Our laboratory customers keep reagents and samples frozen under the bench, next to where they work. We need an undercounter laboratory freezer with three drawers to sell to them.

1. **Place.** Bench bays are 600 mm wide and 860 mm high inside, closed at the sides and back. The cabinet stands in the bay; door and handle may stand in front. Wall to handle: 750 mm at most.
2. **Temperature.** Any setting from −10 to −30 °C in a 25 °C room, with no defrosting by hand.
3. **Contents.** At least 18 cryoboxes of 133 × 133 × 52 mm. Drawers pull out 180 mm or more with 10 kg inside, and lift out without tools.
4. **Load.** Each of the three levels bears 35 kg when closed.
5. **Door.** One hand opens it with 50 N at most, even just after closing. It opens 100° or more, shuts itself if left ajar, and takes 100 N pressing down on its open edge.
6. **Lock.** Key lock; the locked door withstands a 100 N pull on the handle.
7. **Monitoring.** Entry for a reference probe of up to 9 mm, a local alarm, a volt-free alarm contact and a wired network socket.
8. **Supply.** 220 to 240 V through an IEC C14 inlet, 2 A at most.
9. **Refrigerant.** GWP below 150; no more than 150 g if flammable.
10. **Mass.** 41 kg empty at most, for two people to carry.
11. **Cleaning.** Detergent and 70% ethanol.
12. **Volume and cost.** 2,000 a year, mid-priced for laboratory equipment.

We have a general sheet-metal, finishing and assembly works with refrigeration fitters. Regular suppliers cover plastics, castings, forgings, machining, rubber, glass, tube, wire and electronics.

# The design

## What the bay leaves for cold storage

I make the body 597 mm wide, 819 mm high and 545 mm deep, with the door in front. That leaves 41 mm above it for warm air to leave. I design for −35 °C, to keep 5 K in hand.

Everything inside competes for the same width and depth: insulation, drawers, evaporator, compressor and condenser.

| Choice | Taken | Alternative | Why the alternative loses |
| --- | --- | --- | --- |
| Insulation | 87 to 93 mm of foam at the sides | 50 mm all round | Foam leak rises from about 28 to 45 W; edges and gasket add about 12 W, which uses up the 60 W coil |
| Compressor | In a step at the lower rear | Base under the whole floor | Compressor top at 180 mm plus 60 mm of foam puts the floor at 240 mm; the low drawer now stands at 131 mm |
| Cold surface | Finned coil with fan and heater | Cold liner walls | Frost would have to be cleared by hand |
| Door release | Lever handle with pushers | Fixed handle | The hand must overcome gasket and suction without the lever's help |

The leak through the foam is 0.022 W/mK × 1.7 m² × 60 K / 0.08 m = 28 W. With edges and gasket I reckon 40 W, still to be tested. Between the room and the compressor bay the foam is only about 53 mm thick. That is the price of the step.

## Making cold, and getting rid of frost

The evaporator has 45 fins of 70 × 199 mm, or 1.2 m² after the holes. At 7 K below the room air and about 7 W/m²K it takes 59 W. The fins stand 5 mm apart to leave room for frost.

The compressor sweeps 11 cm³ × 75 rev/s = 0.83 L/s. At about 0.8 g/L and 40% filling, that is 0.26 g/s × 250 kJ/kg = 65 W. I choose R600a, about 60 g. The pressure ratio near 20 is hard on a single stage, so capacity must be measured.

A 100 W heater, clipped into the fins' lower edge, clears the coil. Meltwater runs through a heated gutter and a drain to a pan on the warm compressor. A thermostat and thermal fuse lie ahead of both heaters.

The condenser stands in a 55 mm flue behind the back. Air enters under the cabinet and leaves through 28 slots in the top. There is no condenser fan, so a blocked gap above costs cooling.

A warm refrigerant tube follows the door opening, so that the gasket doesn't freeze on.

## A door that suction holds shut

If trapped air cools by 5 K, pressure falls by 5/238 of an atmosphere, about 21 mbar. Over the 0.39 m² inside the gasket that is 820 N. A vent valve that opens at 1 mbar brings it down to 39 N.

The handle does the rest. Its bar swings 30° on two levers, and each heel drives a pusher 6.4 mm against the cabinet front. At about 3.5 : 1, a 50 N pull gives 175 N at the pushers. Springs take up to 32 N and the remaining suction 19 N, which leaves about 124 N to peel off the magnetic gasket.

The door turns on two pins, 7.8 mm across. A sprung plunger on an eccentric shuts it from about 90°; beyond about 100° friction is meant to hold it open. The springs still give 160 N × 3.4 mm = 0.54 N·m there, which takes a friction coefficient of about 0.2, much for a greased eccentric; its shape is to be reworked if the door creeps shut. The closing torque is small: about 120 N × 6 mm = 0.7 N·m at 45°, less friction.

## Drawers on light shelves

Each drawer takes two by two cryoboxes per layer. The tall ones clear two full layers and the low one a single layer, so 8 + 8 + 4 = 20.

The upper drawers stand on 6 mm composite panels, two 0.5 mm aluminium skins on a polyethylene core, over 404 mm between their rubber strips. At 350 N, spread evenly, the skins see 350 × 404 / 8 / (266 × 0.5 × 5.5) = 24 MPa and the shelf sags about 2 mm; with the load in the middle the stress doubles to 48 MPa, about half of the skins' 90 MPa yield. The lacquered panels wipe clean, and the two weigh 1.6 kg. In 6 mm glass they would weigh 3.2 kg and put the freezer over its 41 kg.

An open drawer with 10 kg inside tips about the shelf's front edge. Foamed-in guides hold its tails down with about 50 N each. The same guides stop its travel, and a 3 mm lift clears them.

## Materials and processes at 2,000 a year

| Pieces | Material | Process | What it asks |
| --- | --- | --- | --- |
| Outer walls | DC01, 0.6 mm; the gasket's magnet needs steel | Laser, bend, powder coat | Lapped flanges |
| Door skin | Aluminium 3003-H14, 0.6 mm | Laser, bend, powder coat | Pretreatment for aluminium |
| Floor, back, rails, tray | Galvanised DX51D, 0.6 to 2 mm | Laser, bend | Reliefs where bends meet |
| Liners | HIPS | Vacuum forming | Draft, round corners, no undercut |
| Insulation | Polyurethane, 40 g/L | Poured in place | Closed shell, fill hole |
| Handle brackets, pushers | Zinc | Die casting | Draft, thin walls |
| Closer cam | 42CrMo4 | Investment casting | Bore drilled afterwards |
| Hinges; pins | S235, 4 mm; stainless 420 | Laser, bend; turning | Press seats |
| Drawers | Clear PS | Injection moulding | Tub and front pull in different directions, so they are welded |
| Caps, head panel | ABS | Injection moulding | Even walls |
| Levers, guides, skids | PA6-GF30 | Injection moulding | Cored blocks |
| Gasket | TPE | Extrusion, mitred and welded | One section |
| Evaporator | Aluminium fins, copper tube | Stamping, bending, expanding | Aligned holes |
| Condenser | Mild steel tube and wire | Bending, cutting, resistance welding | Plain straight wires |

The gasket needs an undercut to snap into, and the formed door liner can't give one. Extruded channels bonded into its groove do.

I buy the compressor, drier, fan, heaters, thermal cut-out, sensors, display, network module, lock, mains inlet, valves, shelf panels cut to shape, feet and fasteners.

## Building round the foam

1. Join floor and rails; lay in the frame loop, pipes and liner; close with plinth, back, top and sides.
2. Add the sleeves and foam the cabinet.
3. Fit gutter, evaporator and heater. Inside the liner the pipes are coupled cold, without a flame.
4. Fit compressor and condenser; braze, leak-test, evacuate and charge.
5. Fit water pan, control box, air duct and head panel, then shelves and drawers.
6. Build and foam the door; add gasket, lock, display, handle and hinges.
7. Hang the door and align it in the upper hinge's wide holes.

## Check against the brief

| Need | Verdict |
| --- | --- |
| Bay 600 × 860 mm | Met: 597 × 819 mm. In front of the body, the handle brackets stand 6.5 mm past the left side and the door's hinge corner swings about 7.5 mm past the right |
| Depth 750 mm | Met: about 674 mm over handle and rear screws |
| −10 to −30 °C, self-defrosting | To be tested; 60 W of cooling against an estimated 40 W leak |
| 18 cryoboxes | Met: 20, with just under 2 mm to spare from front to back |
| Drawer travel 180 mm with 10 kg, lift-out | Travel met: 200 mm. Lift-out needs 3 mm and the hold-downs leave 3.2 mm, so their tolerance is to be worked out. Welds, guides and the shelves' front edges to be tested loaded |
| 35 kg a level | The shelves' skins see 24 to 48 MPa, below 90 MPa; ledges press on the foam at about 0.04 MPa; creep in the cold to be tested |
| Opening force 50 N | To be tested; estimated peak 45 N |
| Door 100° | Met: stop at 115° |
| Self-closing | To be tested; the torque is low |
| 100 N down on the door's edge | Lower pin 43 MPa; plastic bushes, foam and tipping to be tested. Pushed sideways against its stop, the same 100 N puts 100 × 578 / 19 = 3 kN on the closer cam's lug; that is a weak spot: lug, peg and the stop's screws in the plastic cap are to be calculated before release, and also to be tested |
| Locked pull 100 N | Cam sees about 550 N and 230 MPa, below 355 MPa; bought lock and moulded levers to be tested |
| Probe, alarm, contact, network | Port met: 10 mm bore. Network socket fitted; the box lid has a well for the contact's terminal, but terminal, relay and sounder aren't in the model yet; they must be added, then contact and alarms are to be tested |
| 2 A | Met: IEC C14 inlet; about 120 W, or 0.9 A at 220 V and a power factor of 0.6; compressor and defrost heater don't run together |
| Refrigerant | Met: R600a, with a GWP of about 3 against 150, and about 60 g against 150 g |
| 41 kg | Not shown yet: 40.5 kg as drawn, plus about 0.4 kg of paint, wiring and refrigerant, makes 40.9 kg. With glass shelves, a steel door skin and handle strip and a 0.8 mm floor, 44.3 kg would be drawn; the composite shelves save 1.65 kg, the aluminium in the door 1.77 kg and the 0.6 mm floor 0.40 kg. The margin is thin, and sheet thickness alone can use it up, so the mass at the upper tolerances is to be added up before release and the first one built is to be weighed. The aluminium skin dents sooner than steel. Against tipping with the door open at 90°, the lighter door gains about 6.5 N·m, and the lighter shelves and floor lose 3.3 N·m |
| Cleaning | To be tested: ethanol can craze stressed polystyrene |
| Mid price | Not costed |

The door hangs on the right only, although the cabinet is drilled for either hand.

design.py (build123d, millimetres) builds the pieces and their assembly, and ends with product, the parts list, where each made piece names the folder of its shop programs. Its other words: bodies: what moves as one, the first standing still; joins: how the copies of a body hold; joints: a tree, each at 0 in the pose drawn; after: joints that move first; holds_by: the pair that keeps a setting, or hand, or load; lifts_off: kept on by its weight, or free to be pulled out; loose: taken away before the rest moves; stops: copies that meet at the end of a range; followers: pushed along until they touch; springs: their two ends; cables: drawn only; order: each copy with the way it comes from, and how far; show: about six seconds of the product at work; comes_out: pulls right out; along: threaded on before the wire is fixed; in_place: wound, tied or threaded where it sits; carries: the load of its use; yearly: how many are made in a year; spec: the ratings, loads, sizes and flows of such a product; unit: two parts of one bought reducer or screw; harnesses: wires and cables with their ends, holds and runs, cut to length. Part 1 of 3:

FILE: design.py
"""Undercounter laboratory freezer, 59 L, -35 C. The cabinet's front face is y = 0."""
from functools import cache
from math import radians, tan

from build123d import *


# Cabinet
HALF, DEPTH, HEIGHT, SILL = 298.5, 545, 819, 12
SKIN, SKIN_R, FLANGE, LAP, SEAM = 0.6, 1.2, 25, 15, 0.2
FLOOR_Z, FLOOR_T, BACK_Y, BAY_Y, BAY_Z = 34, 0.6, 490, 385, 230
PLINTH_Z, RAIL_X, RAIL_W, RAIL_T, FOOT_Y = 24, 247.5, 91, 2, 18
SKID_X, SKID_YS = 280, (88, 420)
TRAY_T, TRAY_YS = 1.5, (440, 510)
CORNER_X, CORNER_Z = 290, 810  # rear corner screws
DRAFT, WALL, PILOT, SNAP_D, SPIGOT_D = 0.6, 2.5, 2.7, 6, 6.5
FLUE_SLOT, FLUE_XS = (11, 44), range(-280, 99, 14)

# Liner: floors and ledges are level, so ceilings take twice the draft
LINER_T, LINER_SLOPE, LINER_Z, LINER_LAP = 1.4, 0.02, (66, 748), 5
MOUTH_W, MOUTH_Z, MOUTH_Y = 514, (89, 726), 20
ROOM_W, ROOM_Z, ROOM_Y = 420, (117, 710), 330
POCKET_W, POCKET_Z, POCKET_Y = 346, (294, 680), 412
LEDGE_ZS, LEDGE_Y, RUNNER_Z, RUNNER_X = (283, 495), 40, 131, 60
SHELF_HALF, SHELF_Y, SHELF_DEPTH, SHELF_T, STRIP = 204.5, 47, 266, 6, (4, 260, 1)
SHELF_STOP_D = 5

# Drawers
FRONT_HALF, FRONT_Y, FRONT_T, GRIP_H = 203, 34, 3, 26
TUB_HALF, TUB_END, TUB_TAIL, TUB_DROP, DRAWER_TRAVEL = 193, 310, 326, 44, 200
TALL, LOW = 200, 144
DRAWERS = [(z + STRIP[2] + SHELF_T, TALL) for z in LEDGE_ZS[::-1]] + [(RUNNER_Z, LOW)]
GUIDE_D, GUIDE_PITCH, GUIDE_BLOCK, DRAWER_LIFT = 20, 71, (16, 9), 3

# Door
DOOR_HALF, DOOR_Y, DOOR_BACK, DOOR_Z, DOOR_R = 297, -60, -16, (49, 812), 5
TROUGH_Z, DOOR_LINER_T = 768, 1.35
SEAL_X, SEAL_Z, GROOVE_W, GROOVE_H = 281, (62, 757), 12, 8
PLUG_HALF, PLUG_Z, PLUG_Y = 252, (94, 721), 12
RIB_Z, RIB_PITCH, RIBS = 166, 71, 8
FASCIA, FASCIA_Z, SCREEN, WINDOW, DISPLAY_PITCH = 103, 748.5, (52, 38), 92, 66
LOCK_X, LOCK_Z, LOCK_D, LOCK_FLATS, CAM_Y, CAM_T = 212, 785, 16, 14, -8.5, 4
LOCK_PLATE_W, LOCK_PLATE_T, DISPLAY_POST = 60, 3, 7
COVER_PEGS, COVER_GRIP = [(x, -32) for x in (-265, -100, 100, 205)], 10

# Hinges and closer. The cabinet is drilled for either hand, the door for the right only
PIVOT, DOOR_SWING, HINGE_T, PIN_D, PIN_L = Vector(281, -38), 115, 4, 8, 26
LOWER_Z, LOWER_XS = 22, (235.5, 259.5, 284)
UPPER_Z = HEIGHT + SILL - LOWER_Z
UPPER_SCREWS = [(250, UPPER_Z), (LOWER_XS[2], UPPER_Z), (266, 786)]
LOWER_LEG, UPPER_LEG, UPPER_HOLE = 36, 772.5, 6.5  # the door is aligned in the upper hinge's wide holes
PLATE_X, PLATE_Z, PLATE_T, PLATE_PEGS = (195, 294), (776, 816), 5, [(243, 797), (266, 797)]
STOP_T, STOP_ANGLE, CAM_PEG = 3, -45, Vector(-22, 19.5)
ECCENTRIC, ECCENTRIC_R, CLOSER_STROKE = Vector(6, 0).rotate(Axis.Z, -45), 12, 9.9
CLOSER_X, CLOSER_Z, CLOSER_PITCH = (197, 262), (37, 46), 8.6
CLOSER_SCREWS = [(192, PIVOT.Y), (250, PIVOT.Y - 14)]
CLOSER_SPRING = dict(wire=1.1, outer=6.5, active_coils=21, free_length=49, fitted_length=40)

# Handle
BAR_X, BAR_W, BAR_T, BAR_L, BAR_Z = -260, 29, 12, 344, 622
BRACKET_X, BRACKET_H, BRACKET_PITCH = -305, 37, 250
FULCRUM, HANDLE_SWING, STROKE = Vector(-287, -114), 30, 6.4
TONGUE_T, SPRING_X, SPRING_Y = 5, -292, -85
BRACKET_SCREWS, COVER_SCREWS, BRACKET_PEG = [(-47, 11.3), (-31, -11.3)], [(-95, 10), (-70, -10)], (-27, 11)
HANDLE_SPRING = dict(wire=0.8, outer=8, active_coils=8, free_length=29, fitted_length=21.9)

# Head panel
HEAD_Y, HEAD_Z, HEAD_HALF, BLACK_HALF = -14, 770, 234, 166
HEAD_SCREWS = [(x, 803) for x in (-148, 0, 148)]
LAMP_X, SWITCH_X, MAGNET_X = (-145, -75), -36, -46  # the magnet faces one end of the reed
STRIKER_Z, STRIKER_L, CAM_WASHER = LOCK_Z + 19, 14, (12, 4.3, 1)

# Cooling circuit, 60 g of R600a: at -42 C the coil takes 60 W from the -35 C room, against a heat leak of 40 W
COIL_X, COIL_YS, COIL_Z, COIL_PITCH, COIL_END, SOCKET = -12, (357, 389), 359, 32, 116, 8
FIN_T, FIN_PITCH, FINS, FIN_Y, FIN_Z = 0.2, 5, 45, (338, 408), (336, 535)
TUBE_ZS = [COIL_Z + k * COIL_PITCH for k in range(7)]
COIL_MID, COIL_SPAN, TUBE_SEAT = COIL_Z + 2.5 * COIL_PITCH, 111, 7.95
HEATER_Z, HEATER_D, HEATER_END = FIN_Z[0] + 2, 6.5, 112
COIL_PROBE, PROBE_SEAT = Vector(80, sum(COIL_YS) / 2, COIL_MID + 2 * COIL_PITCH), 5.95
CUT_OUT = Vector(108, COIL_YS[0], TUBE_ZS[4])
GUTTER_X, GUTTER_Y, GUTTER_H, GUTTER_FALL, GUTTER_T, SUMP = (-162, 152), 331, 24, 16, 0.8, 12
SPOUT, FOIL_HEATER = (9.5, 8.5, 36), (100, 30, 1)
INLET_X, JOINT_X, JOINT_Y, JOINT_ZS = 140, -45, 372, (575, 620)
RISER_X, RISER_Y, STEP_Y, STEP_Z, TAIL_Y, STUB_Y = -215, 440, 358, 265, 436, 475
LOOP_X, LOOP_Y, LOOP_Z, LOOP_TAILS = 284, 2.6, (56, 758), (-230, -200)
DRIER_X, DRIER_Z, DRIER_L, SUCTION_Z, DISCHARGE = -150, 110, 80, 160, (-20, 485, 110)
PUMP_X, PUMP_Y, PUMP_Z, MOUNT_H = 105, 465, (44, 180), 17
MOUNTS = [(PUMP_X + x, PUMP_Y + y) for x in (-85, 85) for y in (-35, 35)]  # 170 x 70 compressor base
PAN_AT, PAN_SCREW, INVERTER_TOP = Vector(PUMP_X, PUMP_Y, PUMP_Z[1]), Vector(PUMP_X, 528, 168), 160
GRID_Y, GRID_X, GRID_TOP, GRID_PITCH, PASSES = 522, (-280, 70), 780, 44, 13
GRID_WIRE, GRID_FOOT_XS = (1.6, 550), (-215, 15)
GRID_WIRES = [(x, s) for s, room in zip((-1, 1), (10, 0)) for x in range(-260, 51, 5) if all(abs(x - foot) > room for foot in GRID_FOOT_XS)]
GRID_FEET = [(x, GRID_TOP - n * GRID_PITCH - 22) for x in GRID_FOOT_XS for n in (PASSES - 3, 1)]
DRAIN, FAN_SIZE, FAN_Z, FAN_PITCH, SENSOR_Z = (50, POCKET_Y - SUMP), 120, 600, 105, 628
DUCT_SCREWS = [(x, z) for x in (-169, 169) for z in (200, 683)]
PORT, VENT, FILL_HOLE, FILL_D, PATCH = (188, 400), (135, 330), (-100, BACK_Y, 455), 16, (25, 0.1)

# Control box
BOX_X, BOX_Z, BOX_Y = (105, 278), (565, 800), 536
BOX_SCREWS = [(118, 730), (268, 618)]
LID_SCREWS = [(x, z) for x in (BOX_X[0] + 12.5, BOX_X[1] - 12.5) for z in (BOX_Z[0] + 12.5, BOX_Z[1] - 12.5)]
BOARD, BOARD_AT, BOARD_HOLES = (100, 150), (212, 498.5, 707), [(x, y) for x in (-45, 45) for y in (-70, 0, 70)]
CONDUIT_X, HEAD_CONDUIT_Z, COLD_CONDUIT_ZS = 132, 785, (645, 620)
CORD_CLIPS = [(212, z) for z in (470, 360, 250)]
MODULE_X, GLAND_X, MAINS_X, OUTLET_Y, ALARM = 150, 200, 238, 518, (239, 781)
EARTH, BOND, RING_T, STUD_SEATS = (220, 604), (-200, 797), 0.8, (5.2, 9.7)

X, Y, Z = Vector(1, 0, 0), Vector(0, 1, 0), Vector(0, 0, 1)
CUT, KEEP = Mode.SUBTRACT, Mode.INTERSECT
SIDES = (-1, 1)
INSIDE, OPENING = HALF - SKIN, HALF - FLANGE - SEAM
BRACKET_ZS = (BAR_Z + BRACKET_PITCH / 2, BAR_Z - BRACKET_PITCH / 2)
HINGE_CLIPS = [(Vector(222, 0, 790), -Y), (Vector(235, DOOR_Y + SKIN, 790), Y)]
TUB_Y = FRONT_Y + FRONT_T
GUIDES = [(TUB_Y + GUIDE_BLOCK[0] / 2 + 0.15, z + h - TUB_DROP) for z, h in DRAWERS]
# Stop and hold-down of a guide: how far back, how far above the drawer's rim, and how far they stand out
GUIDE_BLOCKS = [(0, -6 - GUIDE_BLOCK[1] / 2, 15), (GUIDE_PITCH, DRAWER_LIFT + SEAM + GUIDE_BLOCK[1] / 2, 19)]
SHELF_STOPS = [(SHELF_Y - 3, z + 5) for z in LEDGE_ZS]
WALL_PEGS = [(y + back, z + up, GUIDE_D) for y, z in GUIDES for back, up, _ in GUIDE_BLOCKS] + [(*at, SHELF_STOP_D) for at in SHELF_STOPS]
COIL_SCREWS = [(COIL_X + s * (COIL_SPAN + 12), COIL_MID + k * COIL_PITCH) for s in SIDES for k in SIDES]

# Tubes: corner points, outside diameter, wall, bend radius
HAIRPIN = [(COIL_END, 0, 0), (-152, 0, 0), (-152, 0, COIL_PITCH), (COIL_END, 0, COIL_PITCH)], 8, 0.7, 16
RETURN_BEND = [(-SOCKET, 0, 0), (24, 0, 0), (24, 0, COIL_PITCH), (-SOCKET, 0, COIL_PITCH)], 6.5, 0.7, 16
INLET_PIPE = [(COIL_END - SOCKET, COIL_YS[0], TUBE_ZS[5]), (INLET_X, COIL_YS[0], TUBE_ZS[5]),
              (INLET_X, JOINT_Y, JOINT_ZS[0]), (JOINT_X, JOINT_Y, JOINT_ZS[0])], 6.5, 0.7, 16
OUTLET_PIPE = [(32, COIL_YS[1], TUBE_ZS[6]), (0, COIL_YS[1], TUBE_ZS[6]), (0, JOINT_Y, JOINT_ZS[1]), (JOINT_X, JOINT_Y, JOINT_ZS[1])], 6.5, 0.7, 16
SUCTION_LINE = [(JOINT_X - 1, JOINT_Y, JOINT_ZS[1]), *[(RISER_X, y, z) for y, z in (
    (JOINT_Y, JOINT_ZS[1]), (RISER_Y, JOINT_ZS[1]), (RISER_Y, STEP_Z), (STEP_Y, STEP_Z), (STEP_Y, SUCTION_Z), (STUB_Y, SUCTION_Z))]], 8, 0.7, 16
SUCTION_LOOP = [(RISER_X * (3 - k) / 3, y, SUCTION_Z)  # lets the compressor shake on its mounts
                for k in range(4) for y in (STUB_Y - SOCKET, 502, 410, 502, STUB_Y - SOCKET)[k:k + 2]], 6.5, 0.7, 16
MEANDER = [(-180, JOINT_ZS[0]), (-180, 280), (-148, 280), (-148, 565), (110, 565), (110, 597), (RISER_X + 4.95, 597)]
CAPILLARY = [(JOINT_X + SOCKET, JOINT_Y, JOINT_ZS[0]), (-180, JOINT_Y, JOINT_ZS[0]), *[(x, RISER_Y, z) for x, z in MEANDER],  # 2.1 m in all, for 0.9 kg/h
             *[(RISER_X + 4.95, y, z) for y, z in ((RISER_Y, STEP_Z), (STEP_Y, STEP_Z), (STEP_Y, DRIER_Z))],
             (DRIER_X, STEP_Y, DRIER_Z), (DRIER_X, TAIL_Y, DRIER_Z)], 1.8, 0.65, 16
FRAME_LOOP = [(LOOP_TAILS[0], TAIL_Y, LOOP_Z[0]), (LOOP_TAILS[0], LOOP_Y, LOOP_Z[0]),
              *[(s * LOOP_X, LOOP_Y, z) for s in SIDES for z in LOOP_Z[::-s]],
              (LOOP_TAILS[1], LOOP_Y, LOOP_Z[0]), (LOOP_TAILS[1], TAIL_Y, LOOP_Z[0])], 4, 0.5, 12
LIQUID_LINE = [(DRIER_X, TAIL_Y + DRIER_L - 2 * SOCKET, DRIER_Z), (DRIER_X, 530, DRIER_Z), (LOOP_TAILS[1], 530, LOOP_Z[0]),
               (LOOP_TAILS[1], TAIL_Y - SOCKET, LOOP_Z[0])], 5.5, 0.7, 16
CONDENSER = [Vector(DISCHARGE) - Y * SOCKET, (DISCHARGE[0], GRID_Y, DISCHARGE[2]), (DISCHARGE[0], GRID_Y, BAY_Z - 8),
             (GRID_X[1] + 15, GRID_Y, BAY_Z - 8), (GRID_X[1] + 15, GRID_Y, GRID_TOP),
             *[(GRID_X[k % 2], GRID_Y, GRID_TOP - n * GRID_PITCH) for k in range(PASSES - 1) for n in (k, k + 1)],
             (LOOP_TAILS[0], GRID_Y, GRID_TOP - (PASSES - 1) * GRID_PITCH), (LOOP_TAILS[0], GRID_Y, LOOP_Z[0]),
             (LOOP_TAILS[0], TAIL_Y - SOCKET, LOOP_Z[0])], 5.5, 0.7, GRID_PITCH / 2


# ---------------------------------------------------------------- features
def span(half, middle=0):
    return middle - half, middle + half


def facing(at, way):
    """A place whose z axis points the given way."""
    return Plane(at, x_dir=Y if abs(way.X) > 0.5 else X, z_dir=way).location


def block(x, y, z, along="z", r=0, taper=0, mode=Mode.ADD):
    """A rectangle, extruded from the first limit of one axis to the second."""
    k = "xyz".index(along)
    (start, end), u, v = ((x, y, z) * 2)[k:k + 3]
    n, a, b = ((X, Y, Z) * 2)[k:k + 3]
    plane = Plane(n * start + a * sum(u) / 2 + b * sum(v) / 2, x_dir=a, z_dir=n * (end - start))
    with BuildPart() as pad:
        with BuildSketch(plane):
            size = abs(u[1] - u[0]), abs(v[1] - v[0])
            RectangleRounded(*size, r) if r else Rectangle(*size)
        extrude(amount=abs(end - start))
        if taper:
            draft(pad.faces().filter_by(plane, reverse=True), plane, taper)
    add(pad.part, mode=mode)


def rods(places, way, d, length, taper=0, mode=Mode.ADD):
    seat = (Align.CENTER, Align.CENTER, Align.MIN)
    with Locations([facing(at, way) for at in places]):
        if taper:
            Cone(d / 2, d / 2 - length * tan(radians(taper)), length, align=seat, mode=mode)
        else:
            Cylinder(d / 2, length, align=seat, mode=mode)


def holes(places, way, d, length, taper=0):
    rods(places, way, d, length, taper, CUT)


def on_y(y, places):
    return [(x, y, z) for x, z in places]


def on_z(z, places):
    return [(x, y, z) for x, y, *_ in places]


def bent_line(p, radii):
    """Straights through the corners, with a quarter circle in each."""
    here = p[0]
    for a, b, c, r in zip(p, p[1:], p[2:], radii):
        come, go = (b - a).normalized(), (c - b).normalized()
        if (b - come * r - here).length > 0.01:
            Line(here, b - come * r)
        here = b + go * r
        TangentArc(b - come * r, here, tangent=come)
    Line(here, p[-1])


def fold(plane, corners, limits, t=SKIN, r=SKIN_R):
    """A folded section; the metal lies left of the line through the corners."""
    p = [Vector(c) for c in corners]
    radii = [r + t * ((b - a).cross(c - b).Z > 0) for a, b, c in zip(p, p[1:], p[2:])]
    with BuildSketch(plane.offset(limits[0])) as section:
        with BuildLine():
            bent_line(p, radii)
            offset(amount=t, side=Side.LEFT)
        make_face()
    extrude(section.sketch, limits[1] - limits[0], dir=plane.z_dir)


def turned(*profile):
    """Revolves (radius, z) points about the z axis."""
    with BuildSketch(Plane.XZ) as section:
        Polygon(*profile, align=None)
    revolve(section.sketch.faces(), Axis.Z)


def hexagon(flats, z, mode=Mode.ADD):
    with BuildSketch(Plane.XY.offset(z[0])) as outline:
        RegularPolygon(flats / 2, 6, major_radius=False)
    extrude(outline.sketch, z[1] - z[0], mode=mode)


def snap_pegs(places, way, grip):
    """Two prongs in a round hole; their barbs catch behind it, and slope so that they can be prised out."""
    r, neck = SNAP_D / 2, grip + 0.2
    with BuildPart() as peg:
        turned((0, 0), (r - 0.1, 0), (r - 0.1, neck), (r + 0.5, neck + 0.4), (r + 0.5, neck + 0.9), (r - 0.3, neck + 2.5), (0, neck + 2.5))
        block(span(SNAP_D), span(1.5), (0, neck + 3), mode=KEEP)
        block(span(1.6), span(SNAP_D), (0, neck + 3), mode=CUT)
    add([facing(at, way) * peg.part for at in places])


def double_d(places, y):
    """The hole of a 16 mm cam lock."""
    with BuildPart() as hole:
        rods(on_y(y[0], places), Y, LOCK_D + 0.3, y[1] - y[0])
        block(span(HALF), y, span(LOCK_FLATS / 2 + 0.15, LOCK_Z), mode=KEEP)
    add(hole.part, mode=CUT)


def sharp_edges(part):
    normals = {}
    for face in part.faces():
        for edge in face.edges():
            normals.setdefault(edge, []).append(face.normal_at(edge @ 0.5))
    return ShapeList(edge for edge, n in normals.items() if n[0].dot(n[-1]) < 0.95)


def make_tube(corners, d, wall, r):
    p = [Vector(c) for c in corners]
    with BuildPart() as tube:
        with BuildLine():
            bent_line(p, [r] * len(p))
        with BuildSketch(Plane(p[0], z_dir=p[1] - p[0])):
            Circle(d / 2)
            if wall:
                Circle(d / 2 - wall, mode=CUT)
        sweep()
    return tube.part


def make_sleeve(d, bore, length):
    with BuildPart() as sleeve:
        turned((bore / 2, 0), (d / 2, 0), (d / 2, length), (bore / 2, length))
    return sleeve.part


def make_spring(wire, outer, fitted_length, **_):
    return make_sleeve(outer, outer - 2 * wire, fitted_length)


# ---------------------------------------------------------------- cabinet
def make_side_wall():
    """The right wall; turned upside down it is the left one."""
    with BuildPart() as wall:
        fold(Plane.XY, [(HALF - FLANGE, 0), (HALF, 0), (HALF, DEPTH), (HALF - LAP, DEPTH)], (SILL, HEIGHT))
        holes([(LOWER_XS[2], 0, z) for z in (LOWER_Z, UPPER_Z)], Y, 5.5, SKIN)
        holes([(CORNER_X, DEPTH, z) for z in (CORNER_Z, HEIGHT + SILL - CORNER_Z)], -Y, 4.5, SKIN)
    return wall.part


PLATE_HOLES = [*UPPER_SCREWS, (LOCK_X, STRIKER_Z)]


def make_top():
    rear = DEPTH - SKIN
    with BuildPart() as top:
        fold(Plane.XZ, [(INSIDE, HEIGHT - LAP), (INSIDE, HEIGHT), (-INSIDE, HEIGHT), (-INSIDE, HEIGHT - LAP)], (2.5 - rear, -2.5))
        fold(Plane.YZ, [(LAP, HEIGHT), (0, HEIGHT), (0, LINER_Z[1] + SEAM)], span(OPENING))
        fold(Plane.YZ, [(rear, HEIGHT - LAP), (rear, HEIGHT), (rear - LAP, HEIGHT)], span(INSIDE - 2.5))
        holes([(s * x, 0, z) for s in SIDES for x, z in PLATE_HOLES], Y, 5.5, SKIN)
        holes([(s * x, 0, z) for s in SIDES for x, z in PLATE_PEGS], Y, SNAP_D + 1.5, SKIN)
        holes(on_y(0, HEAD_SCREWS), Y, SPIGOT_D, SKIN)
        holes([(s * CORNER_X, rear - SKIN, CORNER_Z) for s in SIDES], Y, 4.5, SKIN)
        with BuildSketch(Plane.XY.offset(HEIGHT)), Locations([(x, (BACK_Y + rear) / 2) for x in FLUE_XS]):
            RectangleRounded(*FLUE_SLOT, 2)
        extrude(amount=-SKIN, mode=CUT)  # outlet of the condenser's flue
        holes([(CONDUIT_X, 0, HEAD_CONDUIT_Z)], Y, 16.2, SKIN)
    return top.part


def make_plinth():
    inner = RAIL_X - RAIL_W / 2
    with BuildPart() as plinth:
        fold(Plane.YZ, [(0, FLOOR_Z), (0, PLINTH_Z), (LAP, PLINTH_Z)], span(inner - 1))
        block(span(OPENING), (0, SKIN), (PLINTH_Z + 2.5, LINER_Z[0] - SEAM))
        for s in SIDES:
            block((s * inner, s * OPENING), (0, SKIN), (SILL, FLOOR_Z))
        holes([(s * x, 0, LOWER_Z) for s in SIDES for x in LOWER_XS[:2]], Y, 5.5, SKIN)
    return plinth.part


SKIDS = [(s * SKID_X, y) for y in SKID_YS for s in SIDES]
FEET = [(s * RAIL_X, FOOT_Y) for s in SIDES]


def make_floor():
    rear, rim = BAY_Y - SKIN, FLOOR_Z + LAP
    with BuildPart() as floor:
        fold(Plane.YZ, [(SKIN, rim), (SKIN, FLOOR_Z), (rear, FLOOR_Z), (rear, rim)], span(INSIDE - 2.5), FLOOR_T)
        fold(Plane.XZ, [(-INSIDE, rim), (-INSIDE, FLOOR_Z), (INSIDE, FLOOR_Z), (INSIDE, rim)], (2.5 - rear, -3), FLOOR_T)
        holes(on_z(FLOOR_Z, FEET), Z, 9, FLOOR_T)
        holes(on_z(FLOOR_Z, SKIDS[:2]), Z, 4, FLOOR_T)
    return floor.part


def make_back():
    """The back wall, folded round the compressor bay."""
    top = HEIGHT - SKIN
    with BuildPart() as back:
        fold(Plane.YZ, [(BAY_Y, FLOOR_Z + 4), (BAY_Y, BAY_Z), (BACK_Y, BAY_Z), (BACK_Y, top), (BACK_Y - LAP, top)], span(INSIDE - 2))
        fold(Plane.XY, [(INSIDE, BACK_Y - LAP), (INSIDE, BACK_Y), (-INSIDE, BACK_Y), (-INSIDE, BACK_Y - LAP)], (BAY_Z + 3, top - LAP))
        holes(on_y(BACK_Y, GRID_FEET + BOX_SCREWS), -Y, SPIGOT_D, SKIN)
        holes([(CONDUIT_X, BACK_Y, z) for z in (HEAD_CONDUIT_Z, *COLD_CONDUIT_ZS)], -Y, 16.2, SKIN)
        holes(on_y(BACK_Y, [PORT, VENT]), -Y, 12.2, SKIN)
        holes([FILL_HOLE], -Y, FILL_D, SKIN)  # for the foam
        for places, d in (([(RISER_X, SUCTION_Z)], 9), ([(DRIER_X, DRIER_Z)], 3), ([(x, LOOP_Z[0]) for x in LOOP_TAILS], 5)):
            holes(on_y(BAY_Y, places), -Y, d, SKIN)
        holes(on_z(BAY_Z, [DRAIN]), Z, 12.2, SKIN)
    return back.part


def make_base_rail():
    half, nose, rear = RAIL_W / 2, SKIN + 2 * RAIL_T + 1, DEPTH - SKIN
    with BuildPart() as rail:
        fold(Plane.XZ, [(half, SILL), (half, FLOOR_Z), (-half, FLOOR_Z), (-half, SILL)], (12 - DEPTH, -nose), RAIL_T, RAIL_T)
        fold(Plane.YZ, [(LAP, FLOOR_Z), (SKIN, FLOOR_Z), (SKIN, SILL)], span(half - 5), RAIL_T, RAIL_T)
        block(span(half), (SKIN, SKIN + RAIL_T), (SILL, FLOOR_Z - 5))
        holes([(s * (x - RAIL_X), SKIN, LOWER_Z) for s in SIDES for x in LOWER_XS[1:]], Y, 6.4, RAIL_T)
        fold(Plane.YZ, [(rear, SILL), (rear, FLOOR_Z), (rear - LAP, FLOOR_Z)], span(half - 5), RAIL_T, RAIL_T)
        block(span(half + 2.5), (rear - RAIL_T, rear), (SILL, FLOOR_Z - 5))  # holds the side wall's corner
        holes([(s * (CORNER_X - RAIL_X), rear, HEIGHT + SILL - CORNER_Z) for s in SIDES], -Y, PILOT, RAIL_T)
        holes([(0, FOOT_Y, FLOOR_Z)], -Z, 10.5, RAIL_T)  # for the collar of a DIN 929 M8 weld nut
        holes([(s * (SKID_X - RAIL_X), y, FLOOR_Z) for s in SIDES for y in SKID_YS], -Z, 4, RAIL_T)
        holes([(0, y, FLOOR_Z) for y in TRAY_YS], -Z, PILOT, RAIL_T)
    return rail.part


def make_skid():
    top = FLOOR_Z - RAIL_T
    with BuildPart() as skid:
        block(span(8.8), span(22), (top, 0), r=4, taper=1)
        fillet(skid.faces().sort_by(Axis.Z)[0].edges(), 3)
        for s in SIDES:
            block(span(6.6), (s, s * 19.8), (top, 2.5), r=1.5, taper=DRAFT, mode=CUT)
        rods([(0, 0, 2)], Z, 7.4, top - 2, DRAFT)
        holes([(0, 0, top)], -Z, PILOT + 0.1, 13, DRAFT)
        holes([(0, 0, 0)], Z, 4.4, top - 15, DRAFT)
    return skid.part


def make_hinge_plate():
    """Tapped plate in the foam, for the upper hinge or the striker"""
    with BuildPart() as plate:
        block(PLATE_X, span(PLATE_T / 2), PLATE_Z, "y", r=2)
        holes(on_y(-PLATE_T / 2, PLATE_HOLES), Y, 5, PLATE_T)
        holes(on_y(-PLATE_T / 2, PLATE_PEGS), Y, SNAP_D, PLATE_T)
    return plate.part


def wedge(width, z, y, r, grow, slopes=(LINER_SLOPE, 0, 2 * LINER_SLOPE), x=0, nose=0):
    """A cell of the liner, with the slopes of its sides, floor and ceiling."""
    side, low, high = slopes
    with BuildPart() as cell:
        ConvexPolyhedron([(x + s * (width / 2 + grow - side * v), v, w) for v in (y[0] - grow, y[1] + grow) for s in SIDES
                          for w in (z[0] - grow + low * v, z[1] + grow - high * v)], align=Align.NONE)
        fillet(cell.edges() if x else cell.edges().group_by(Axis.Y)[1], r + grow)
        if nose:
            fillet(cell.faces().sort_by(Axis.Y)[-1].edges(), nose + grow)
    return cell.part


@cache
def cold_room(t=0):
    """The room inside the liner, on a base plate, with a skin of t on it."""
    with BuildPart() as room:
        add(wedge(ROOM_W, ROOM_Z, (-5, ROOM_Y), 12, t))
        for s in SIDES:
            for z in LEDGE_ZS:
                add(wedge(56, (z - 22, z), (LEDGE_Y, 360), 8, -t, (-LINER_SLOPE, -2 * LINER_SLOPE, 0), s * 220), mode=CUT)
            for width, x, y in ((96, 220, LEDGE_Y), (40, RUNNER_X, 100)):  # under the low drawer's walls and floor
                add(wedge(width, (100, RUNNER_Z), (y, 360), 8, -t, (-LINER_SLOPE, 0, 0), s * x), mode=CUT)
        fillet(sharp_edges(room.part).filter_by_position(Axis.Y, MOUTH_Y, ROOM_Y - 1), 3.5 + t)
        fillet(room.faces().sort_by(Axis.Y)[-1].edges(), 3 + t)
        add(wedge(MOUTH_W, MOUTH_Z, (-5, MOUTH_Y), 10, t, (0.1, 0.1, 0.1), nose=4))
        add(wedge(POCKET_W, POCKET_Z, (ROOM_Y - 5, POCKET_Y), 12, t, nose=4))
        block(span(330), (-20, SKIN + t), (10, 810))
        fillet([e for e in sharp_edges(room.part) if abs(e.center().X) < HALF and 20 < e.center().Z < 800], 8 - t)
        if t:
            block(span(OPENING + LINER_LAP), (0, BACK_Y), (LINER_Z[0] - LINER_LAP, LINER_Z[1] + LINER_LAP), mode=KEEP)  # its rim laps behind the steel
    return room.part


def wall_x(y):
    return ROOM_W / 2 - LINER_SLOPE * y


def on_wall(side, y, z):
    """A place on the liner's side wall: z into the room, y up."""
    return Plane((side * (wall_x(y) - 0.01), y, z), x_dir=(LINER_SLOPE, -side, 0), z_dir=(-side, -LINER_SLOPE, 0)).location


LINER_HOLES = [(on_y(ROOM_Y, DUCT_SCREWS) + on_y(POCKET_Y, COIL_SCREWS), Y, SPIGOT_D), (on_y(ROOM_Y, [PORT]) + on_y(POCKET_Y, [VENT]), Y, 12.2),
               *[([(LINER_SLOPE * JOINT_Y + 0.5 - POCKET_W / 2, JOINT_Y, z)], -X, d) for z, d in zip(JOINT_ZS, (2.5, 8.5))],
               ([(CONDUIT_X, POCKET_Y, z) for z in COLD_CONDUIT_ZS], Y, 16.2), (on_z(POCKET_Z[0], [DRAIN]), -Z, 12.2),
               *[([(s * (wall_x(y) - 0.5), y, z)], X * s, d + 0.3) for y, z, d in WALL_PEGS for s in SIDES]]


def make_liner():
    with BuildPart() as liner:
        add(cold_room(LINER_T))
        add(cold_room(), mode=CUT)
        with BuildPart(mode=CUT):
            for places, way, d in LINER_HOLES:
                rods(places, way, d, 3)
    return liner.part


def make_dowel():
    """A screw anchor behind the liner or the skin. Its spigot centres it, and tape on its flange holds it until it is foamed in"""
    with BuildPart() as dowel:
        rods([(0, 0, 0)], Z, 18, 1.5)
        rods([(0, 0, 1.5)], Z, 8, 20.5, DRAFT)
        rods([(0, 0, 0)], -Z, SPIGOT_D - 0.1, SKIN)
        holes([(0, 0, -SKIN)], Z, PILOT + 0.1, 19.5, DRAFT)
    return dowel.part


def make_drawer_guide(side, tape=0.05):
    """Foamed in behind the liner. The front block stops the drawer both ways; the rear one holds its side wall down"""
    (wide, high), back = GUIDE_BLOCK, -LINER_T - WALL
    with BuildPart() as guide:
        block((side * 14, -side * (GUIDE_PITCH + 25)), span(33), (back, -LINER_T - tape), r=8, taper=1)
        if tape:
            block(span(HALF), (12, 40), (-LINER_T, -LINER_T - 0.7), taper=45, mode=CUT)  # bed for a sealing pad, at the ledge's root
        for along, up, reach in GUIDE_BLOCKS:
            x = -side * along
            rods([(x, up, 0)], -Z, GUIDE_D, -back)
            block(span(wide / 2, x), span(high / 2, up), (0, reach), r=1.5, taper=DRAFT)
            block(span(wide / 2 - WALL, x), span(high / 2 - WALL, up), (back, reach - WALL), r=1, taper=DRAFT, mode=CUT)
    return guide.part


def make_shelf_stop():
    """Foamed in behind the liner; the shelf is lifted over it"""
    with BuildPart() as stop:
        rods([(0, 0, -LINER_T)], -Z, 16, 1.5)
        rods([(0, 0, -LINER_T)], Z, SHELF_STOP_D, 12, DRAFT)
        holes([(0, 0, -LINER_T - 1.5)], Z, 2, 9, DRAFT)
    return stop.part


UPSIDE_DOWN = Pos(0, 0, HEIGHT + SILL) * Rot(0, 180, 0)
PLATE_PLACES = [Pos(0, SKIN + PLATE_T / 2) * Rot(0, 0, a) for a in (0, 180)]
GUIDE_PLACES = {s: [on_wall(s, *at) for at in GUIDES] for s in SIDES}
STOP_PLACES = [on_wall(s, *at) for at in SHELF_STOPS for s in SIDES]
ANCHORS = [*[facing(at, Y) for at in on_y(ROOM_Y + LINER_T, DUCT_SCREWS) + on_y(POCKET_Y + LINER_T, COIL_SCREWS) + on_y(SKIN, HEAD_SCREWS)],
           *[facing(at, -Y) for at in on_y(BACK_Y - SKIN, GRID_FEET + BOX_SCREWS)]]
# Sleeves through the foam: places, outside, bore, length. The port's bore is the 10 mm of a reference probe
HEAD_CONDUIT = [facing((CONDUIT_X, 0, HEAD_CONDUIT_Z), Y)], 16, 14, BACK_Y + WALL
COLD_CONDUIT = [facing((CONDUIT_X, POCKET_Y, z), Y) for z in COLD_CONDUIT_ZS], 16, 14, BACK_Y + WALL - POCKET_Y
PORT_TUBE = [facing((PORT[0], ROOM_Y, PORT[1]), Y)], 12, 10, BACK_Y + 2 - ROOM_Y
VENT_TUBE = [facing((VENT[0], POCKET_Y, VENT[1]), Y)], 12, 10, BACK_Y + 2 - POCKET_Y
DRAIN_TUBE = [facing((*DRAIN, POCKET_Z[0]), -Z)], 12, 10, 72


def foamed_pipes():
    return [*[make_tube(corners, d + 0.12, 0, r) for corners, d, _, r in (FRAME_LOOP, SUCTION_LINE, CAPILLARY)],  # with their foil tape
            *[at * Solid.make_cylinder(d / 2, length) for places, d, _, length in (HEAD_CONDUIT, COLD_CONDUIT, PORT_TUBE, VENT_TUBE, DRAIN_TUBE) for at in places]]


def make_cabinet_foam():
    """Rigid polyurethane, risen in the closed shell."""
    buried = [(make_dowel(), ANCHORS), (make_shelf_stop(), STOP_PLACES), *[(make_drawer_guide(s, 0), GUIDE_PLACES[s]) for s in SIDES]]
    with BuildPart() as foam:
        block(span(INSIDE), (SKIN, BACK_Y - SKIN), (FLOOR_Z + FLOOR_T, HEIGHT - SKIN))
        block(span(HALF), (BAY_Y - SKIN, DEPTH), (0, BAY_Z + SKIN), mode=CUT)
        chamfer([e for e in foam.edges() if e.center() != Vector(0, BAY_Y - SKIN, BAY_Z + SKIN)], 1.9)
        with Locations(on_z(FLOOR_Z + 4, FEET + SKIDS[:2]) + on_z(FLOOR_Z + 14, FEET) + [(s * x, 4, z) for s in SIDES for x, z in PLATE_HOLES]):
            Box(12, 12, 12, mode=CUT)
        with Locations([(s * x, 4, z) for s in SIDES for x, z in PLATE_PEGS]):
            Box(9, 12, 8, mode=CUT)
        for s in SIDES:
            block([s * x for x in PLATE_X], (0, SKIN + PLATE_T), PLATE_Z, mode=CUT)
        block((LOOP_TAILS[0] - 25, LOOP_TAILS[1] + 25), (0, 18), span(5, LOOP_Z[0]), mode=CUT)
        add([make_top(), make_floor(), make_back(), cold_room(LINER_T)], mode=CUT)
        add([at * part for part, places in buried for at in places] + foamed_pipes(), mode=CUT)
    return foam.solids().sort_by(SortBy.VOLUME)[-1]


# ---------------------------------------------------------------- head panel
def make_head_panel():
    wall, step = 2.2, HEAD_Y + 2
    with BuildPart() as head:
        block((-HEAD_HALF, HALF), (0, HEAD_Y), (HEAD_Z, HEIGHT), "y", 1, DRAFT)
        block(span(BLACK_HALF + 0.3), (HEAD_Y, step), (HEAD_Z, HEIGHT), mode=CUT)
        with BuildPart(mode=CUT):
            block((wall - HEAD_HALF, HALF - wall), (0, HEAD_Y + wall), (HEAD_Z + wall, HEIGHT - wall), "y", 1, DRAFT)
            block(span(BLACK_HALF + WALL), (HEAD_Y, step + wall), (HEAD_Z, HEIGHT), mode=CUT)
            holes(on_y(step, HEAD_SCREWS), Y, 12, -step, 1)
        holes(on_y(step, HEAD_SCREWS), Y, 8, -step - WALL, 1)
        holes(on_y(0, HEAD_SCREWS), -Y, 4, WALL)
        block((HEAD_HALF, HALF + 5), (HEAD_Y, 0), (HEAD_Z - 5, DOOR_Z[1] + 2.3), "y", 1, DRAFT, CUT)  # room for the hinge
        block((-LOCK_X - 12.5, -LOCK_X + 20), (HEAD_Y, HEAD_Y + wall), (773.5, 815.5), "y", 1, mode=CUT)  # lock pocket
        block((LAMP_X[0] - 0.3, LAMP_X[1] + 0.3), (0, -9.2), span(5, HEAD_Z), "y", 0, DRAFT, CUT)
    return head.part


def make_head_cover():
    with BuildPart() as cover:
        block(span(BLACK_HALF), (HEAD_Y, HEAD_Y + 2), (HEAD_Z, HEIGHT), "y", 1)
    return cover.part


def make_hinge_cover():
    """Hides the spare upper hinge holes."""
    with BuildPart() as cover:
        block((-HALF, -HEAD_HALF - 0.5), (0, HEAD_Y), (HEAD_Z, HEIGHT), "y", 1, DRAFT)
        block((2 - HALF, -HEAD_HALF - WALL), (0, HEAD_Y + 2), (HEAD_Z + 2, HEIGHT - 2), "y", 1, DRAFT, CUT)
        for x, z in PLATE_PEGS:
            for s in SIDES:
                block(span(1.2, s * 2.6 - x), (HEAD_Y + 2, 0), span(1.8, z), "y", 0, DRAFT)
        snap_pegs([(-x, 0, z) for x, z in PLATE_PEGS], Y, SKIN + PLATE_T)
    return cover.part


def make_hole_cover():
    """Hides the spare lower hinge holes."""
    with BuildPart() as cover:
        block((-292, -228), (0, -2), span(6, LOWER_Z), "y", 2, 2)
        rods([(-x, 0, LOWER_Z) for x in LOWER_XS], Y, 3.6, 4, DRAFT)
        holes([(-x, 4, LOWER_Z) for x in LOWER_XS], -Y, 1.5, 4, DRAFT)
    return cover.part


# ---------------------------------------------------------------- hinges and closer
def make_lower_hinge():
    with BuildPart() as hinge:
        fold(Plane.YZ, [(0, 13), (0, LOWER_LEG), (-16, LOWER_LEG)], (225, DOOR_HALF), HINGE_T, HINGE_T)
        with BuildSketch(Plane.XY.offset(LOWER_LEG)) as leg:
            Polygon((225, -16), PIVOT + (-16, -19), (DOOR_HALF, PIVOT.Y - 19), (DOOR_HALF, -16), align=None)
            fillet(leg.vertices().group_by(Axis.Y)[0], ECCENTRIC_R)
        extrude(amount=-HINGE_T)
        holes(on_z(LOWER_LEG, [PIVOT]), -Z, PIN_D, HINGE_T)
        holes(on_z(LOWER_LEG, [PIVOT + CAM_PEG]), -Z, 7, HINGE_T)
        holes([(x, 0, LOWER_Z) for x in LOWER_XS], -Y, 5.5, HINGE_T)
    return hinge.part


def make_upper_hinge():
    with BuildPart() as hinge:
        fold(Plane.YZ, [(-11, UPPER_LEG), (0, UPPER_LEG), (0, 814)], (240, 294), HINGE_T, HINGE_T)
        with BuildSketch(Plane.XY.offset(UPPER_LEG)):
            Polygon((240, -11), PIVOT + (-7, -7), PIVOT + (4, 0), (PIVOT.X + 4, -11), align=None)
            with Locations(PIVOT):
                Circle(10)
        extrude(amount=HINGE_T)
        holes(on_z(UPPER_LEG, [PIVOT]), Z, PIN_D, HINGE_T)
        holes(on_y(0, UPPER_SCREWS), -Y, UPPER_HOLE, HINGE_T)
    return hinge.part


PIN_HEAD, PIN_SEAT, PIN_JOURNAL = (11, 2), PIN_D + 0.05, PIN_D - 0.2


def make_hinge_pin():
    with BuildPart() as pin:
        rods([(0, 0, 0)], -Z, *PIN_HEAD)
        rods([(0, 0, 0)], Z, PIN_SEAT, HINGE_T)
        rods([(0, 0, HINGE_T)], Z, PIN_JOURNAL, PIN_L)
        chamfer(pin.edges().sort_by(Axis.Z)[-1], 1)
    return pin.part


def make_closer_cam(drilled=True):
    """On the greased eccentric the sprung plunger turns the door shut from about 90 degrees; beyond, friction holds it open.
    The lug stops the door, and the peg keys the cam to the hinge."""
    body, top = 7.5, CLOSER_Z[1] - LOWER_LEG
    with BuildPart() as cam:
        with BuildSketch() as outline:
            Polygon((-7, -4), (12, -4), (12, 26), (-29, 26), (-29, 13), (-7, 13), align=None)
            fillet(outline.vertices().filter_by_position(Axis.Y, 0, 30), 4)
            with Locations(ECCENTRIC):
                Circle(ECCENTRIC_R)
        extrude(amount=body)
        with BuildSketch(Plane.XY.rotated((0, 0, STOP_ANGLE + DOOR_SWING))):
            with Locations((15, 0)):
                Rectangle(8, 10, align=Align.MIN)
        extrude(amount=top + STOP_T - 0.5)
        rods([(0, 0, body)], Z, 13, top - body)
        rods([CAM_PEG], -Z, 6.7, HINGE_T)
        if drilled:
            holes([(0, 0, 0)], Z, PIN_D, top)
    return cam.part


def make_door_stop():
    """Its finger meets the cam's lug edge on at full swing."""
    finger, tail = Vector(22.5, 0).rotate(Axis.Z, STOP_ANGLE), CLOSER_SCREWS[0][0] - 6 - PIVOT.X
    with BuildPart() as stop:
        with BuildSketch(Plane(PIVOT + Z * CLOSER_Z[1])) as outline:
            Polygon((tail, -21), (finger.X, -21), finger, (0, 0), (0, 14), (tail, 14), align=None)
            fillet([v for v in outline.vertices() if Vector(v).length > 25], 3)
            Circle(14)
        extrude(amount=STOP_T)
        holes(on_z(CLOSER_Z[1], [PIVOT]), Z, PIN_D + 0.1, STOP_T)
        holes(on_z(CLOSER_Z[1], CLOSER_SCREWS), Z, 3.8, STOP_T)
    return stop.part


SEAT_X = CLOSER_X[0] + 3
PLUNGER_X = SEAT_X + CLOSER_SPRING["fitted_length"]
CLOSER_SEATS = [(SEAT_X + 0.05, y, CLOSER_Z[1] - 3.5) for y in span(CLOSER_PITCH / 2, PIVOT.Y)]


def make_closer_housing():
    low, top = CLOSER_Z
    with BuildPart() as housing:
        block(CLOSER_X, span(10, PIVOT.Y), (top, low), r=1, taper=DRAFT)
        for x, y in CLOSER_SCREWS:
            block(span(5.8, x), span(5.8, y), (top, top - WALL), r=0.5, taper=DRAFT)
        block((SEAT_X, PIVOT.X), span(7.9, PIVOT.Y), (top, low + 2), taper=DRAFT, mode=CUT)
        block((SEAT_X - 1, PLUNGER_X - CLOSER_STROKE - 1), span(0.7, PIVOT.Y), (low + 2, top), taper=DRAFT)
        holes(on_z(top, CLOSER_SCREWS), -Z, 3.8, WALL)
    return housing.part


def make_closer_plunger():
    low, top, nose = CLOSER_Z[0] + 2.15, CLOSER_Z[1] - 0.15, PIVOT.X + ECCENTRIC.X - ECCENTRIC_R
    with BuildPart() as plunger:
        block((PLUNGER_X, nose), span(7.65, PIVOT.Y), (top, low), r=0.5, taper=DRAFT)
        for s in SIDES:
            block((PLUNGER_X + 3, nose - 3.5), span(2, PIVOT.Y + s * 3.2), (top, low + 2.5), r=1, taper=1, mode=CUT)
    return plunger.part


# ---------------------------------------------------------------- door
DOOR_IN, SKIN_Z = DOOR_HALF - SKIN, (DOOR_Z[0] + WALL, DOOR_Z[1] - WALL)
LOCK_PLATE_Y = (DOOR_Y + SKIN, DOOR_Y + SKIN + LOCK_PLATE_T)
HANDLE_HOLES = [(y, z + dz) for z in BRACKET_ZS for y, dz in BRACKET_SCREWS]


def door_slab(z, inset=0, rear=DOOR_BACK):
    with BuildSketch(Plane.XY.offset(z[0])) as outline:
        with Locations((0, rear)):
            Rectangle(2 * (DOOR_HALF - inset), rear - DOOR_Y - inset, align=(Align.CENTER, Align.MAX))
        fillet(outline.vertices().group_by(Axis.Y)[0], DOOR_R + SKIN - inset)
    extrude(outline.sketch, z[1] - z[0])


def make_door_skin():
    with BuildPart() as skin:
        fold(Plane.XY, [(-DOOR_HALF, DOOR_BACK), (-DOOR_HALF, DOOR_Y), (DOOR_HALF, DOOR_Y), (DOOR_HALF, DOOR_BACK)], SKIN_Z, r=DOOR_R)
        double_d([(s * LOCK_X, LOCK_Z) for s in SIDES], (DOOR_Y, DOOR_Y + SKIN))
        block(span(WINDOW / 2), (DOOR_Y, DOOR_Y + SKIN), span(WINDOW / 2, FASCIA_Z), "y", 2, mode=CUT)
        block((PIVOT.X, HALF), (DOOR_Y + DOOR_R + SKIN + 1, 0), (TROUGH_Z + WALL, HEIGHT), mode=CUT)  # room for the hinge
        holes([(-DOOR_HALF, y, z) for y, z in HANDLE_HOLES], X, 4.5, SKIN)
    return skin.part


def make_bottom_cap():
    low, top = DOOR_Z[0], SKIN_Z[0]
    with BuildPart() as cap:
        door_slab((low, top))
        block(span(DOOR_HALF - 8), (DOOR_Y + SKIN, DOOR_Y + SKIN + 2), (top, top + 10), taper=DRAFT)
        for s in SIDES:
            block((s * DOOR_IN, s * (DOOR_IN - 2)), (-53, -22), (top, top + 10), taper=DRAFT)
        for x, y in (((-252, -213), (-56, -30)), ((-12, 12), (-32, -19))):  # slide pads
            block(x, y, (low, low - 6), r=3, taper=5)
            block((x[0] + WALL, x[1] - WALL), (y[0] + WALL, y[1] - WALL), (top, low - 3.5), r=1.5, taper=5, mode=CUT)
        rods(on_z(top, [PIVOT]), Z, 15, 15, 1)
        holes(on_z(low, [PIVOT]), Z, PIN_D, 15)
        rods(on_z(top, CLOSER_SCREWS), Z, 8, 14.5, 1)
        holes(on_z(low, CLOSER_SCREWS), Z, PILOT + 0.1, 15, DRAFT)
    return cap.part


def make_top_cap():
    """A trough for lock, magnet and display cable, open at the hinge."""
    floor, top = TROUGH_Z + WALL, SKIN_Z[1]
    with BuildPart() as cap:
        door_slab((TROUGH_Z, floor), SKIN)
        block(span(WINDOW / 2 + 2.7), (DOOR_Y, -36.8), (TROUGH_Z, floor), mode=CUT)
        block(span(LOCK_PLATE_W / 2 + 0.3, -LOCK_X), LOCK_PLATE_Y, (TROUGH_Z, floor), mode=CUT)
        block((-DOOR_IN, HEAD_HALF), (DOOR_BACK - 2.8, DOOR_BACK), (floor, top), taper=DRAFT)
        block((-DOOR_IN, 2.8 - DOOR_IN), (-53, DOOR_BACK), (floor, top), taper=DRAFT)
        rods(on_z(floor, COVER_PEGS), Z, 13, top - floor, DRAFT)
        holes(on_z(TROUGH_Z, COVER_PEGS), Z, 9, top - TROUGH_Z - COVER_GRIP, DRAFT)
        holes(on_z(top, COVER_PEGS), -Z, SNAP_D + 0.2, COVER_GRIP, DRAFT)
        rods(on_z(TROUGH_Z, [PIVOT]), -Z, 15, 27, 1)
        holes(on_z(floor, [PIVOT]), -Z, PIN_D, 27)
        holes([(-LOCK_X, DOOR_BACK, LOCK_Z)], -Y, LOCK_D + 0.5, 3)
    return cap.part


def make_cap_cover():
    with BuildPart() as cover:
        door_slab((SKIN_Z[1], DOOR_Z[1]))
        snap_pegs(on_z(SKIN_Z[1], COVER_PEGS), -Z, COVER_GRIP)
    return cover.part


def make_handle_plate():
    """Tapped strip inside the door's edge"""
    with BuildPart() as plate:
        block((-DOOR_IN, PLATE_T - DOOR_IN), (-54, -24), span(BRACKET_PITCH / 2 + 19, BAR_Z), "x", 2)
        holes([(-DOOR_IN, y, z) for y, z in HANDLE_HOLES], X, 4, PLATE_T)
    return plate.part


def make_lock_plate():
    """Takes the pull of the handle on the locked door from the skin into the top cap and the foam"""
    with BuildPart() as plate:
        block(span(LOCK_PLATE_W / 2, -LOCK_X), LOCK_PLATE_Y, (LOCK_Z - 105, LOCK_Z + 20), "y", 3)
        double_d([(-LOCK_X, LOCK_Z)], LOCK_PLATE_Y)
    return plate.part


def edges_at(part, y):
    return [e for e in sharp_edges(part) if abs(e.center().Y - y) < 0.01 and abs(e.center().X) < HALF and 30 < e.center().Z < 790]


@cache
def door_face(t=0):
    """The room behind the door liner, with a skin of t on it: gasket groove, plug and ribs."""
    base, crest, plug, slope = DOOR_BACK - t, DOOR_BACK - GROOVE_H - t, PLUG_Y - t, 8
    grow = t * tan(radians(45 - slope / 2))
    outer = GROOVE_W / 2 + grow
    inner = outer - GROOVE_H * tan(radians(slope))
    with BuildPart() as face:
        block(span(SEAL_X + outer), (base, crest), (SEAL_Z[0] - outer, SEAL_Z[1] + outer), "y", 5 + grow, slope)
        block(span(SEAL_X - inner), (crest, base), (SEAL_Z[0] + inner, SEAL_Z[1] - inner), "y", 5 - grow, slope, CUT)
        block(span(320), (base, PLUG_Y + 5), (25, 795))
        fillet(edges_at(face.part, crest), 2.8 + t)
        fillet(edges_at(face.part, base), 2.8 - t)
        block(span(PLUG_HALF - grow), (base, plug), (PLUG_Z[0] + grow, PLUG_Z[1] - grow), "y", 14 - grow, slope, CUT)
        fillet(edges_at(face.part, base), 6 + t)
        fillet(edges_at(face.part, plug), 6 - t)
        for k in range(RIBS):
            block(span(180), (plug, plug - 3), span(20, RIB_Z + k * RIB_PITCH), "y", 12, 68)
        fillet(edges_at(face.part, plug) + edges_at(face.part, plug - 3), 12)
    return face.part


def make_door_liner():
    with BuildPart() as liner:
        add(door_face(DOOR_LINER_T))
        block(span(DOOR_IN - SEAM), (DOOR_Y, PLUG_Y + 1), (SKIN_Z[0] + SEAM, TROUGH_Z - SEAM), mode=KEEP)
        add(door_face(), mode=CUT)
    return liner.part


def make_display_pocket():
    half = WINDOW / 2 + WALL
    with BuildPart() as pocket:
        block(span(half), (DOOR_Y + SKIN, -37), span(half, FASCIA_Z), "y", 4, 1)
        block(span(half - 2), (DOOR_Y + SKIN, -39), span(half - 2, FASCIA_Z), "y", 2, 1, CUT)
        block(span(5, half), (DOOR_Y, -43), span(6, FASCIA_Z + 31), "y", 0, 3, CUT)  # cable notch
    return pocket.part


def make_door_foam():
    with BuildPart() as foam:
        door_slab((SKIN_Z[0], TROUGH_Z), SKIN, DOOR_BACK - DOOR_LINER_T)
        block(span(SEAL_X), (DOOR_Y + 9, PLUG_Y), SEAL_Z)
        add([door_face(DOOR_LINER_T), make_bottom_cap(), make_top_cap(), make_handle_plate(), make_lock_plate(), make_display_pocket()], mode=CUT)
        holes([(-DOOR_IN, y, z) for y, z in HANDLE_HOLES], X, 8, PLATE_T + 2)  # pads over the threads
        holes(on_z(TROUGH_Z, COVER_PEGS), -Z, *PATCH)
    return foam.solids().sort_by(SortBy.VOLUME)[-1]


# Gasket section: across the frame (outward positive) and from the liner toward the cabinet.
# It isn't squeezed: the magnet draws its face onto the steel, and the thin bellows follows by 2 mm either way.
GASKET = [(-13, 0), (-2, 0), (-2, -1.3), (-3, -1.3), (-1, -5), (1, -5), (3, -1.3), (2, -1.3), (2, 0), (9, 0), (9, 3), (4, 7),
          (9, 11), (9, 16), (-13, 16), (-13, 11), (-8, 7), (-13, 3)]
BAND = span(4.5), (12.4, 15.4)
GASKET_CHAMBERS = [[(-12.4, 1), (8.4, 1), (8.4, 2.7), (3, 7), (8.4, 11.3), (8.4, 11.8), (-12.4, 11.8), (-12.4, 11.3), (-7, 7), (-12.4, 2.7)],
                   *[[(u, v) for v, s in zip(BAND[1], SIDES) for u in across[::-s]] for across in ((-12.4, -5.1), BAND[0], (5.1, 8.4))]]
SEAL_LONG, SEAL_SHORT = SEAL_Z[1] - SEAL_Z[0], 2 * SEAL_X
# The gasket's dart catches 0.8 behind each lip of a channel, which is bonded into the liner's groove in place of a formed undercut
CHANNEL_SIDE = [(2, 1 - GROOVE_H), (4.1, -5.2), (4.7, -1.2), (2.2, -1.2), (2.2, 0), (5.9, 0), (5.1, -5.6), (2.4, -GROOVE_H)]
CHANNEL = CHANNEL_SIDE + [(-u, v) for u, v in CHANNEL_SIDE[::-1]]
CHANNEL_LONG, CHANNEL_SHORT = SEAL_LONG - 14, SEAL_SHORT - 14

def make_gasket(length):
    with BuildPart() as gasket:
        with BuildSketch(Plane.YZ):
            Polygon(*GASKET, align=None)
            for chamber in GASKET_CHAMBERS:
                Polygon(*chamber, align=None, mode=CUT)
        extrude(amount=length, both=True)
        for s in SIDES:
            split(bisect_by=Plane((s * length / 2, 0, 0), z_dir=(-s, 1, 0)))
    return gasket.part


def make_profile(outline, length):
    with BuildPart() as profile:
        with BuildSketch(Plane.YZ):
            Polygon(*outline, align=None)
        extrude(amount=length / 2, both=True)
    return profile.part


def make_magnet_strip(length):
    with BuildPart() as strip:
        block(span(length / 2 - 5), *BAND)
    return strip.part


DISPLAY_HOLES = [(x, z) for x in span(DISPLAY_PITCH / 2) for z in span(DISPLAY_PITCH / 2 - 10)]


def make_fascia():
    half = WINDOW / 2 - SEAM
    with BuildPart() as fascia:
        block(span(FASCIA / 2), (0, -2), span(FASCIA / 2), "y", 1, DRAFT)
        block(span(half), (0, 3), span(half), "y", 2, 1)
        block(span(half - 1.5), (3, 0), span(half - 1.5), "y", 1, 1, CUT)
        block(span(SCREEN[0] / 2), (-2, 0), span(SCREEN[1] / 2), mode=CUT)
        rods(on_y(0, DISPLAY_HOLES), Y, 6.2, DISPLAY_POST, 1)
        holes(on_y(DISPLAY_POST, DISPLAY_HOLES), -Y, 2.4, 7.2, DRAFT)
    return fascia.part


def make_lock_cam():
    """A quarter turn brings its nose up behind the striker."""
    with BuildPart() as cam:
        block((-10, 13.5), (0, CAM_T), (-10, 7), "y", 8)
        block(span(3.1), (0, CAM_T), span(3.1), mode=CUT)
    return cam.part


STRIKER = [(2.65, 0), (4.25, 0), (4.25, 10.5), (8.5, 10.5), (11, 12), (11, STRIKER_L), (5.6, STRIKER_L), (2.65, STRIKER_L - 2.95)]


def make_striker():
    """The cone behind its head leads the cam in if the door stands proud"""
    with BuildPart() as striker:
        turned(*STRIKER)
    return striker.part
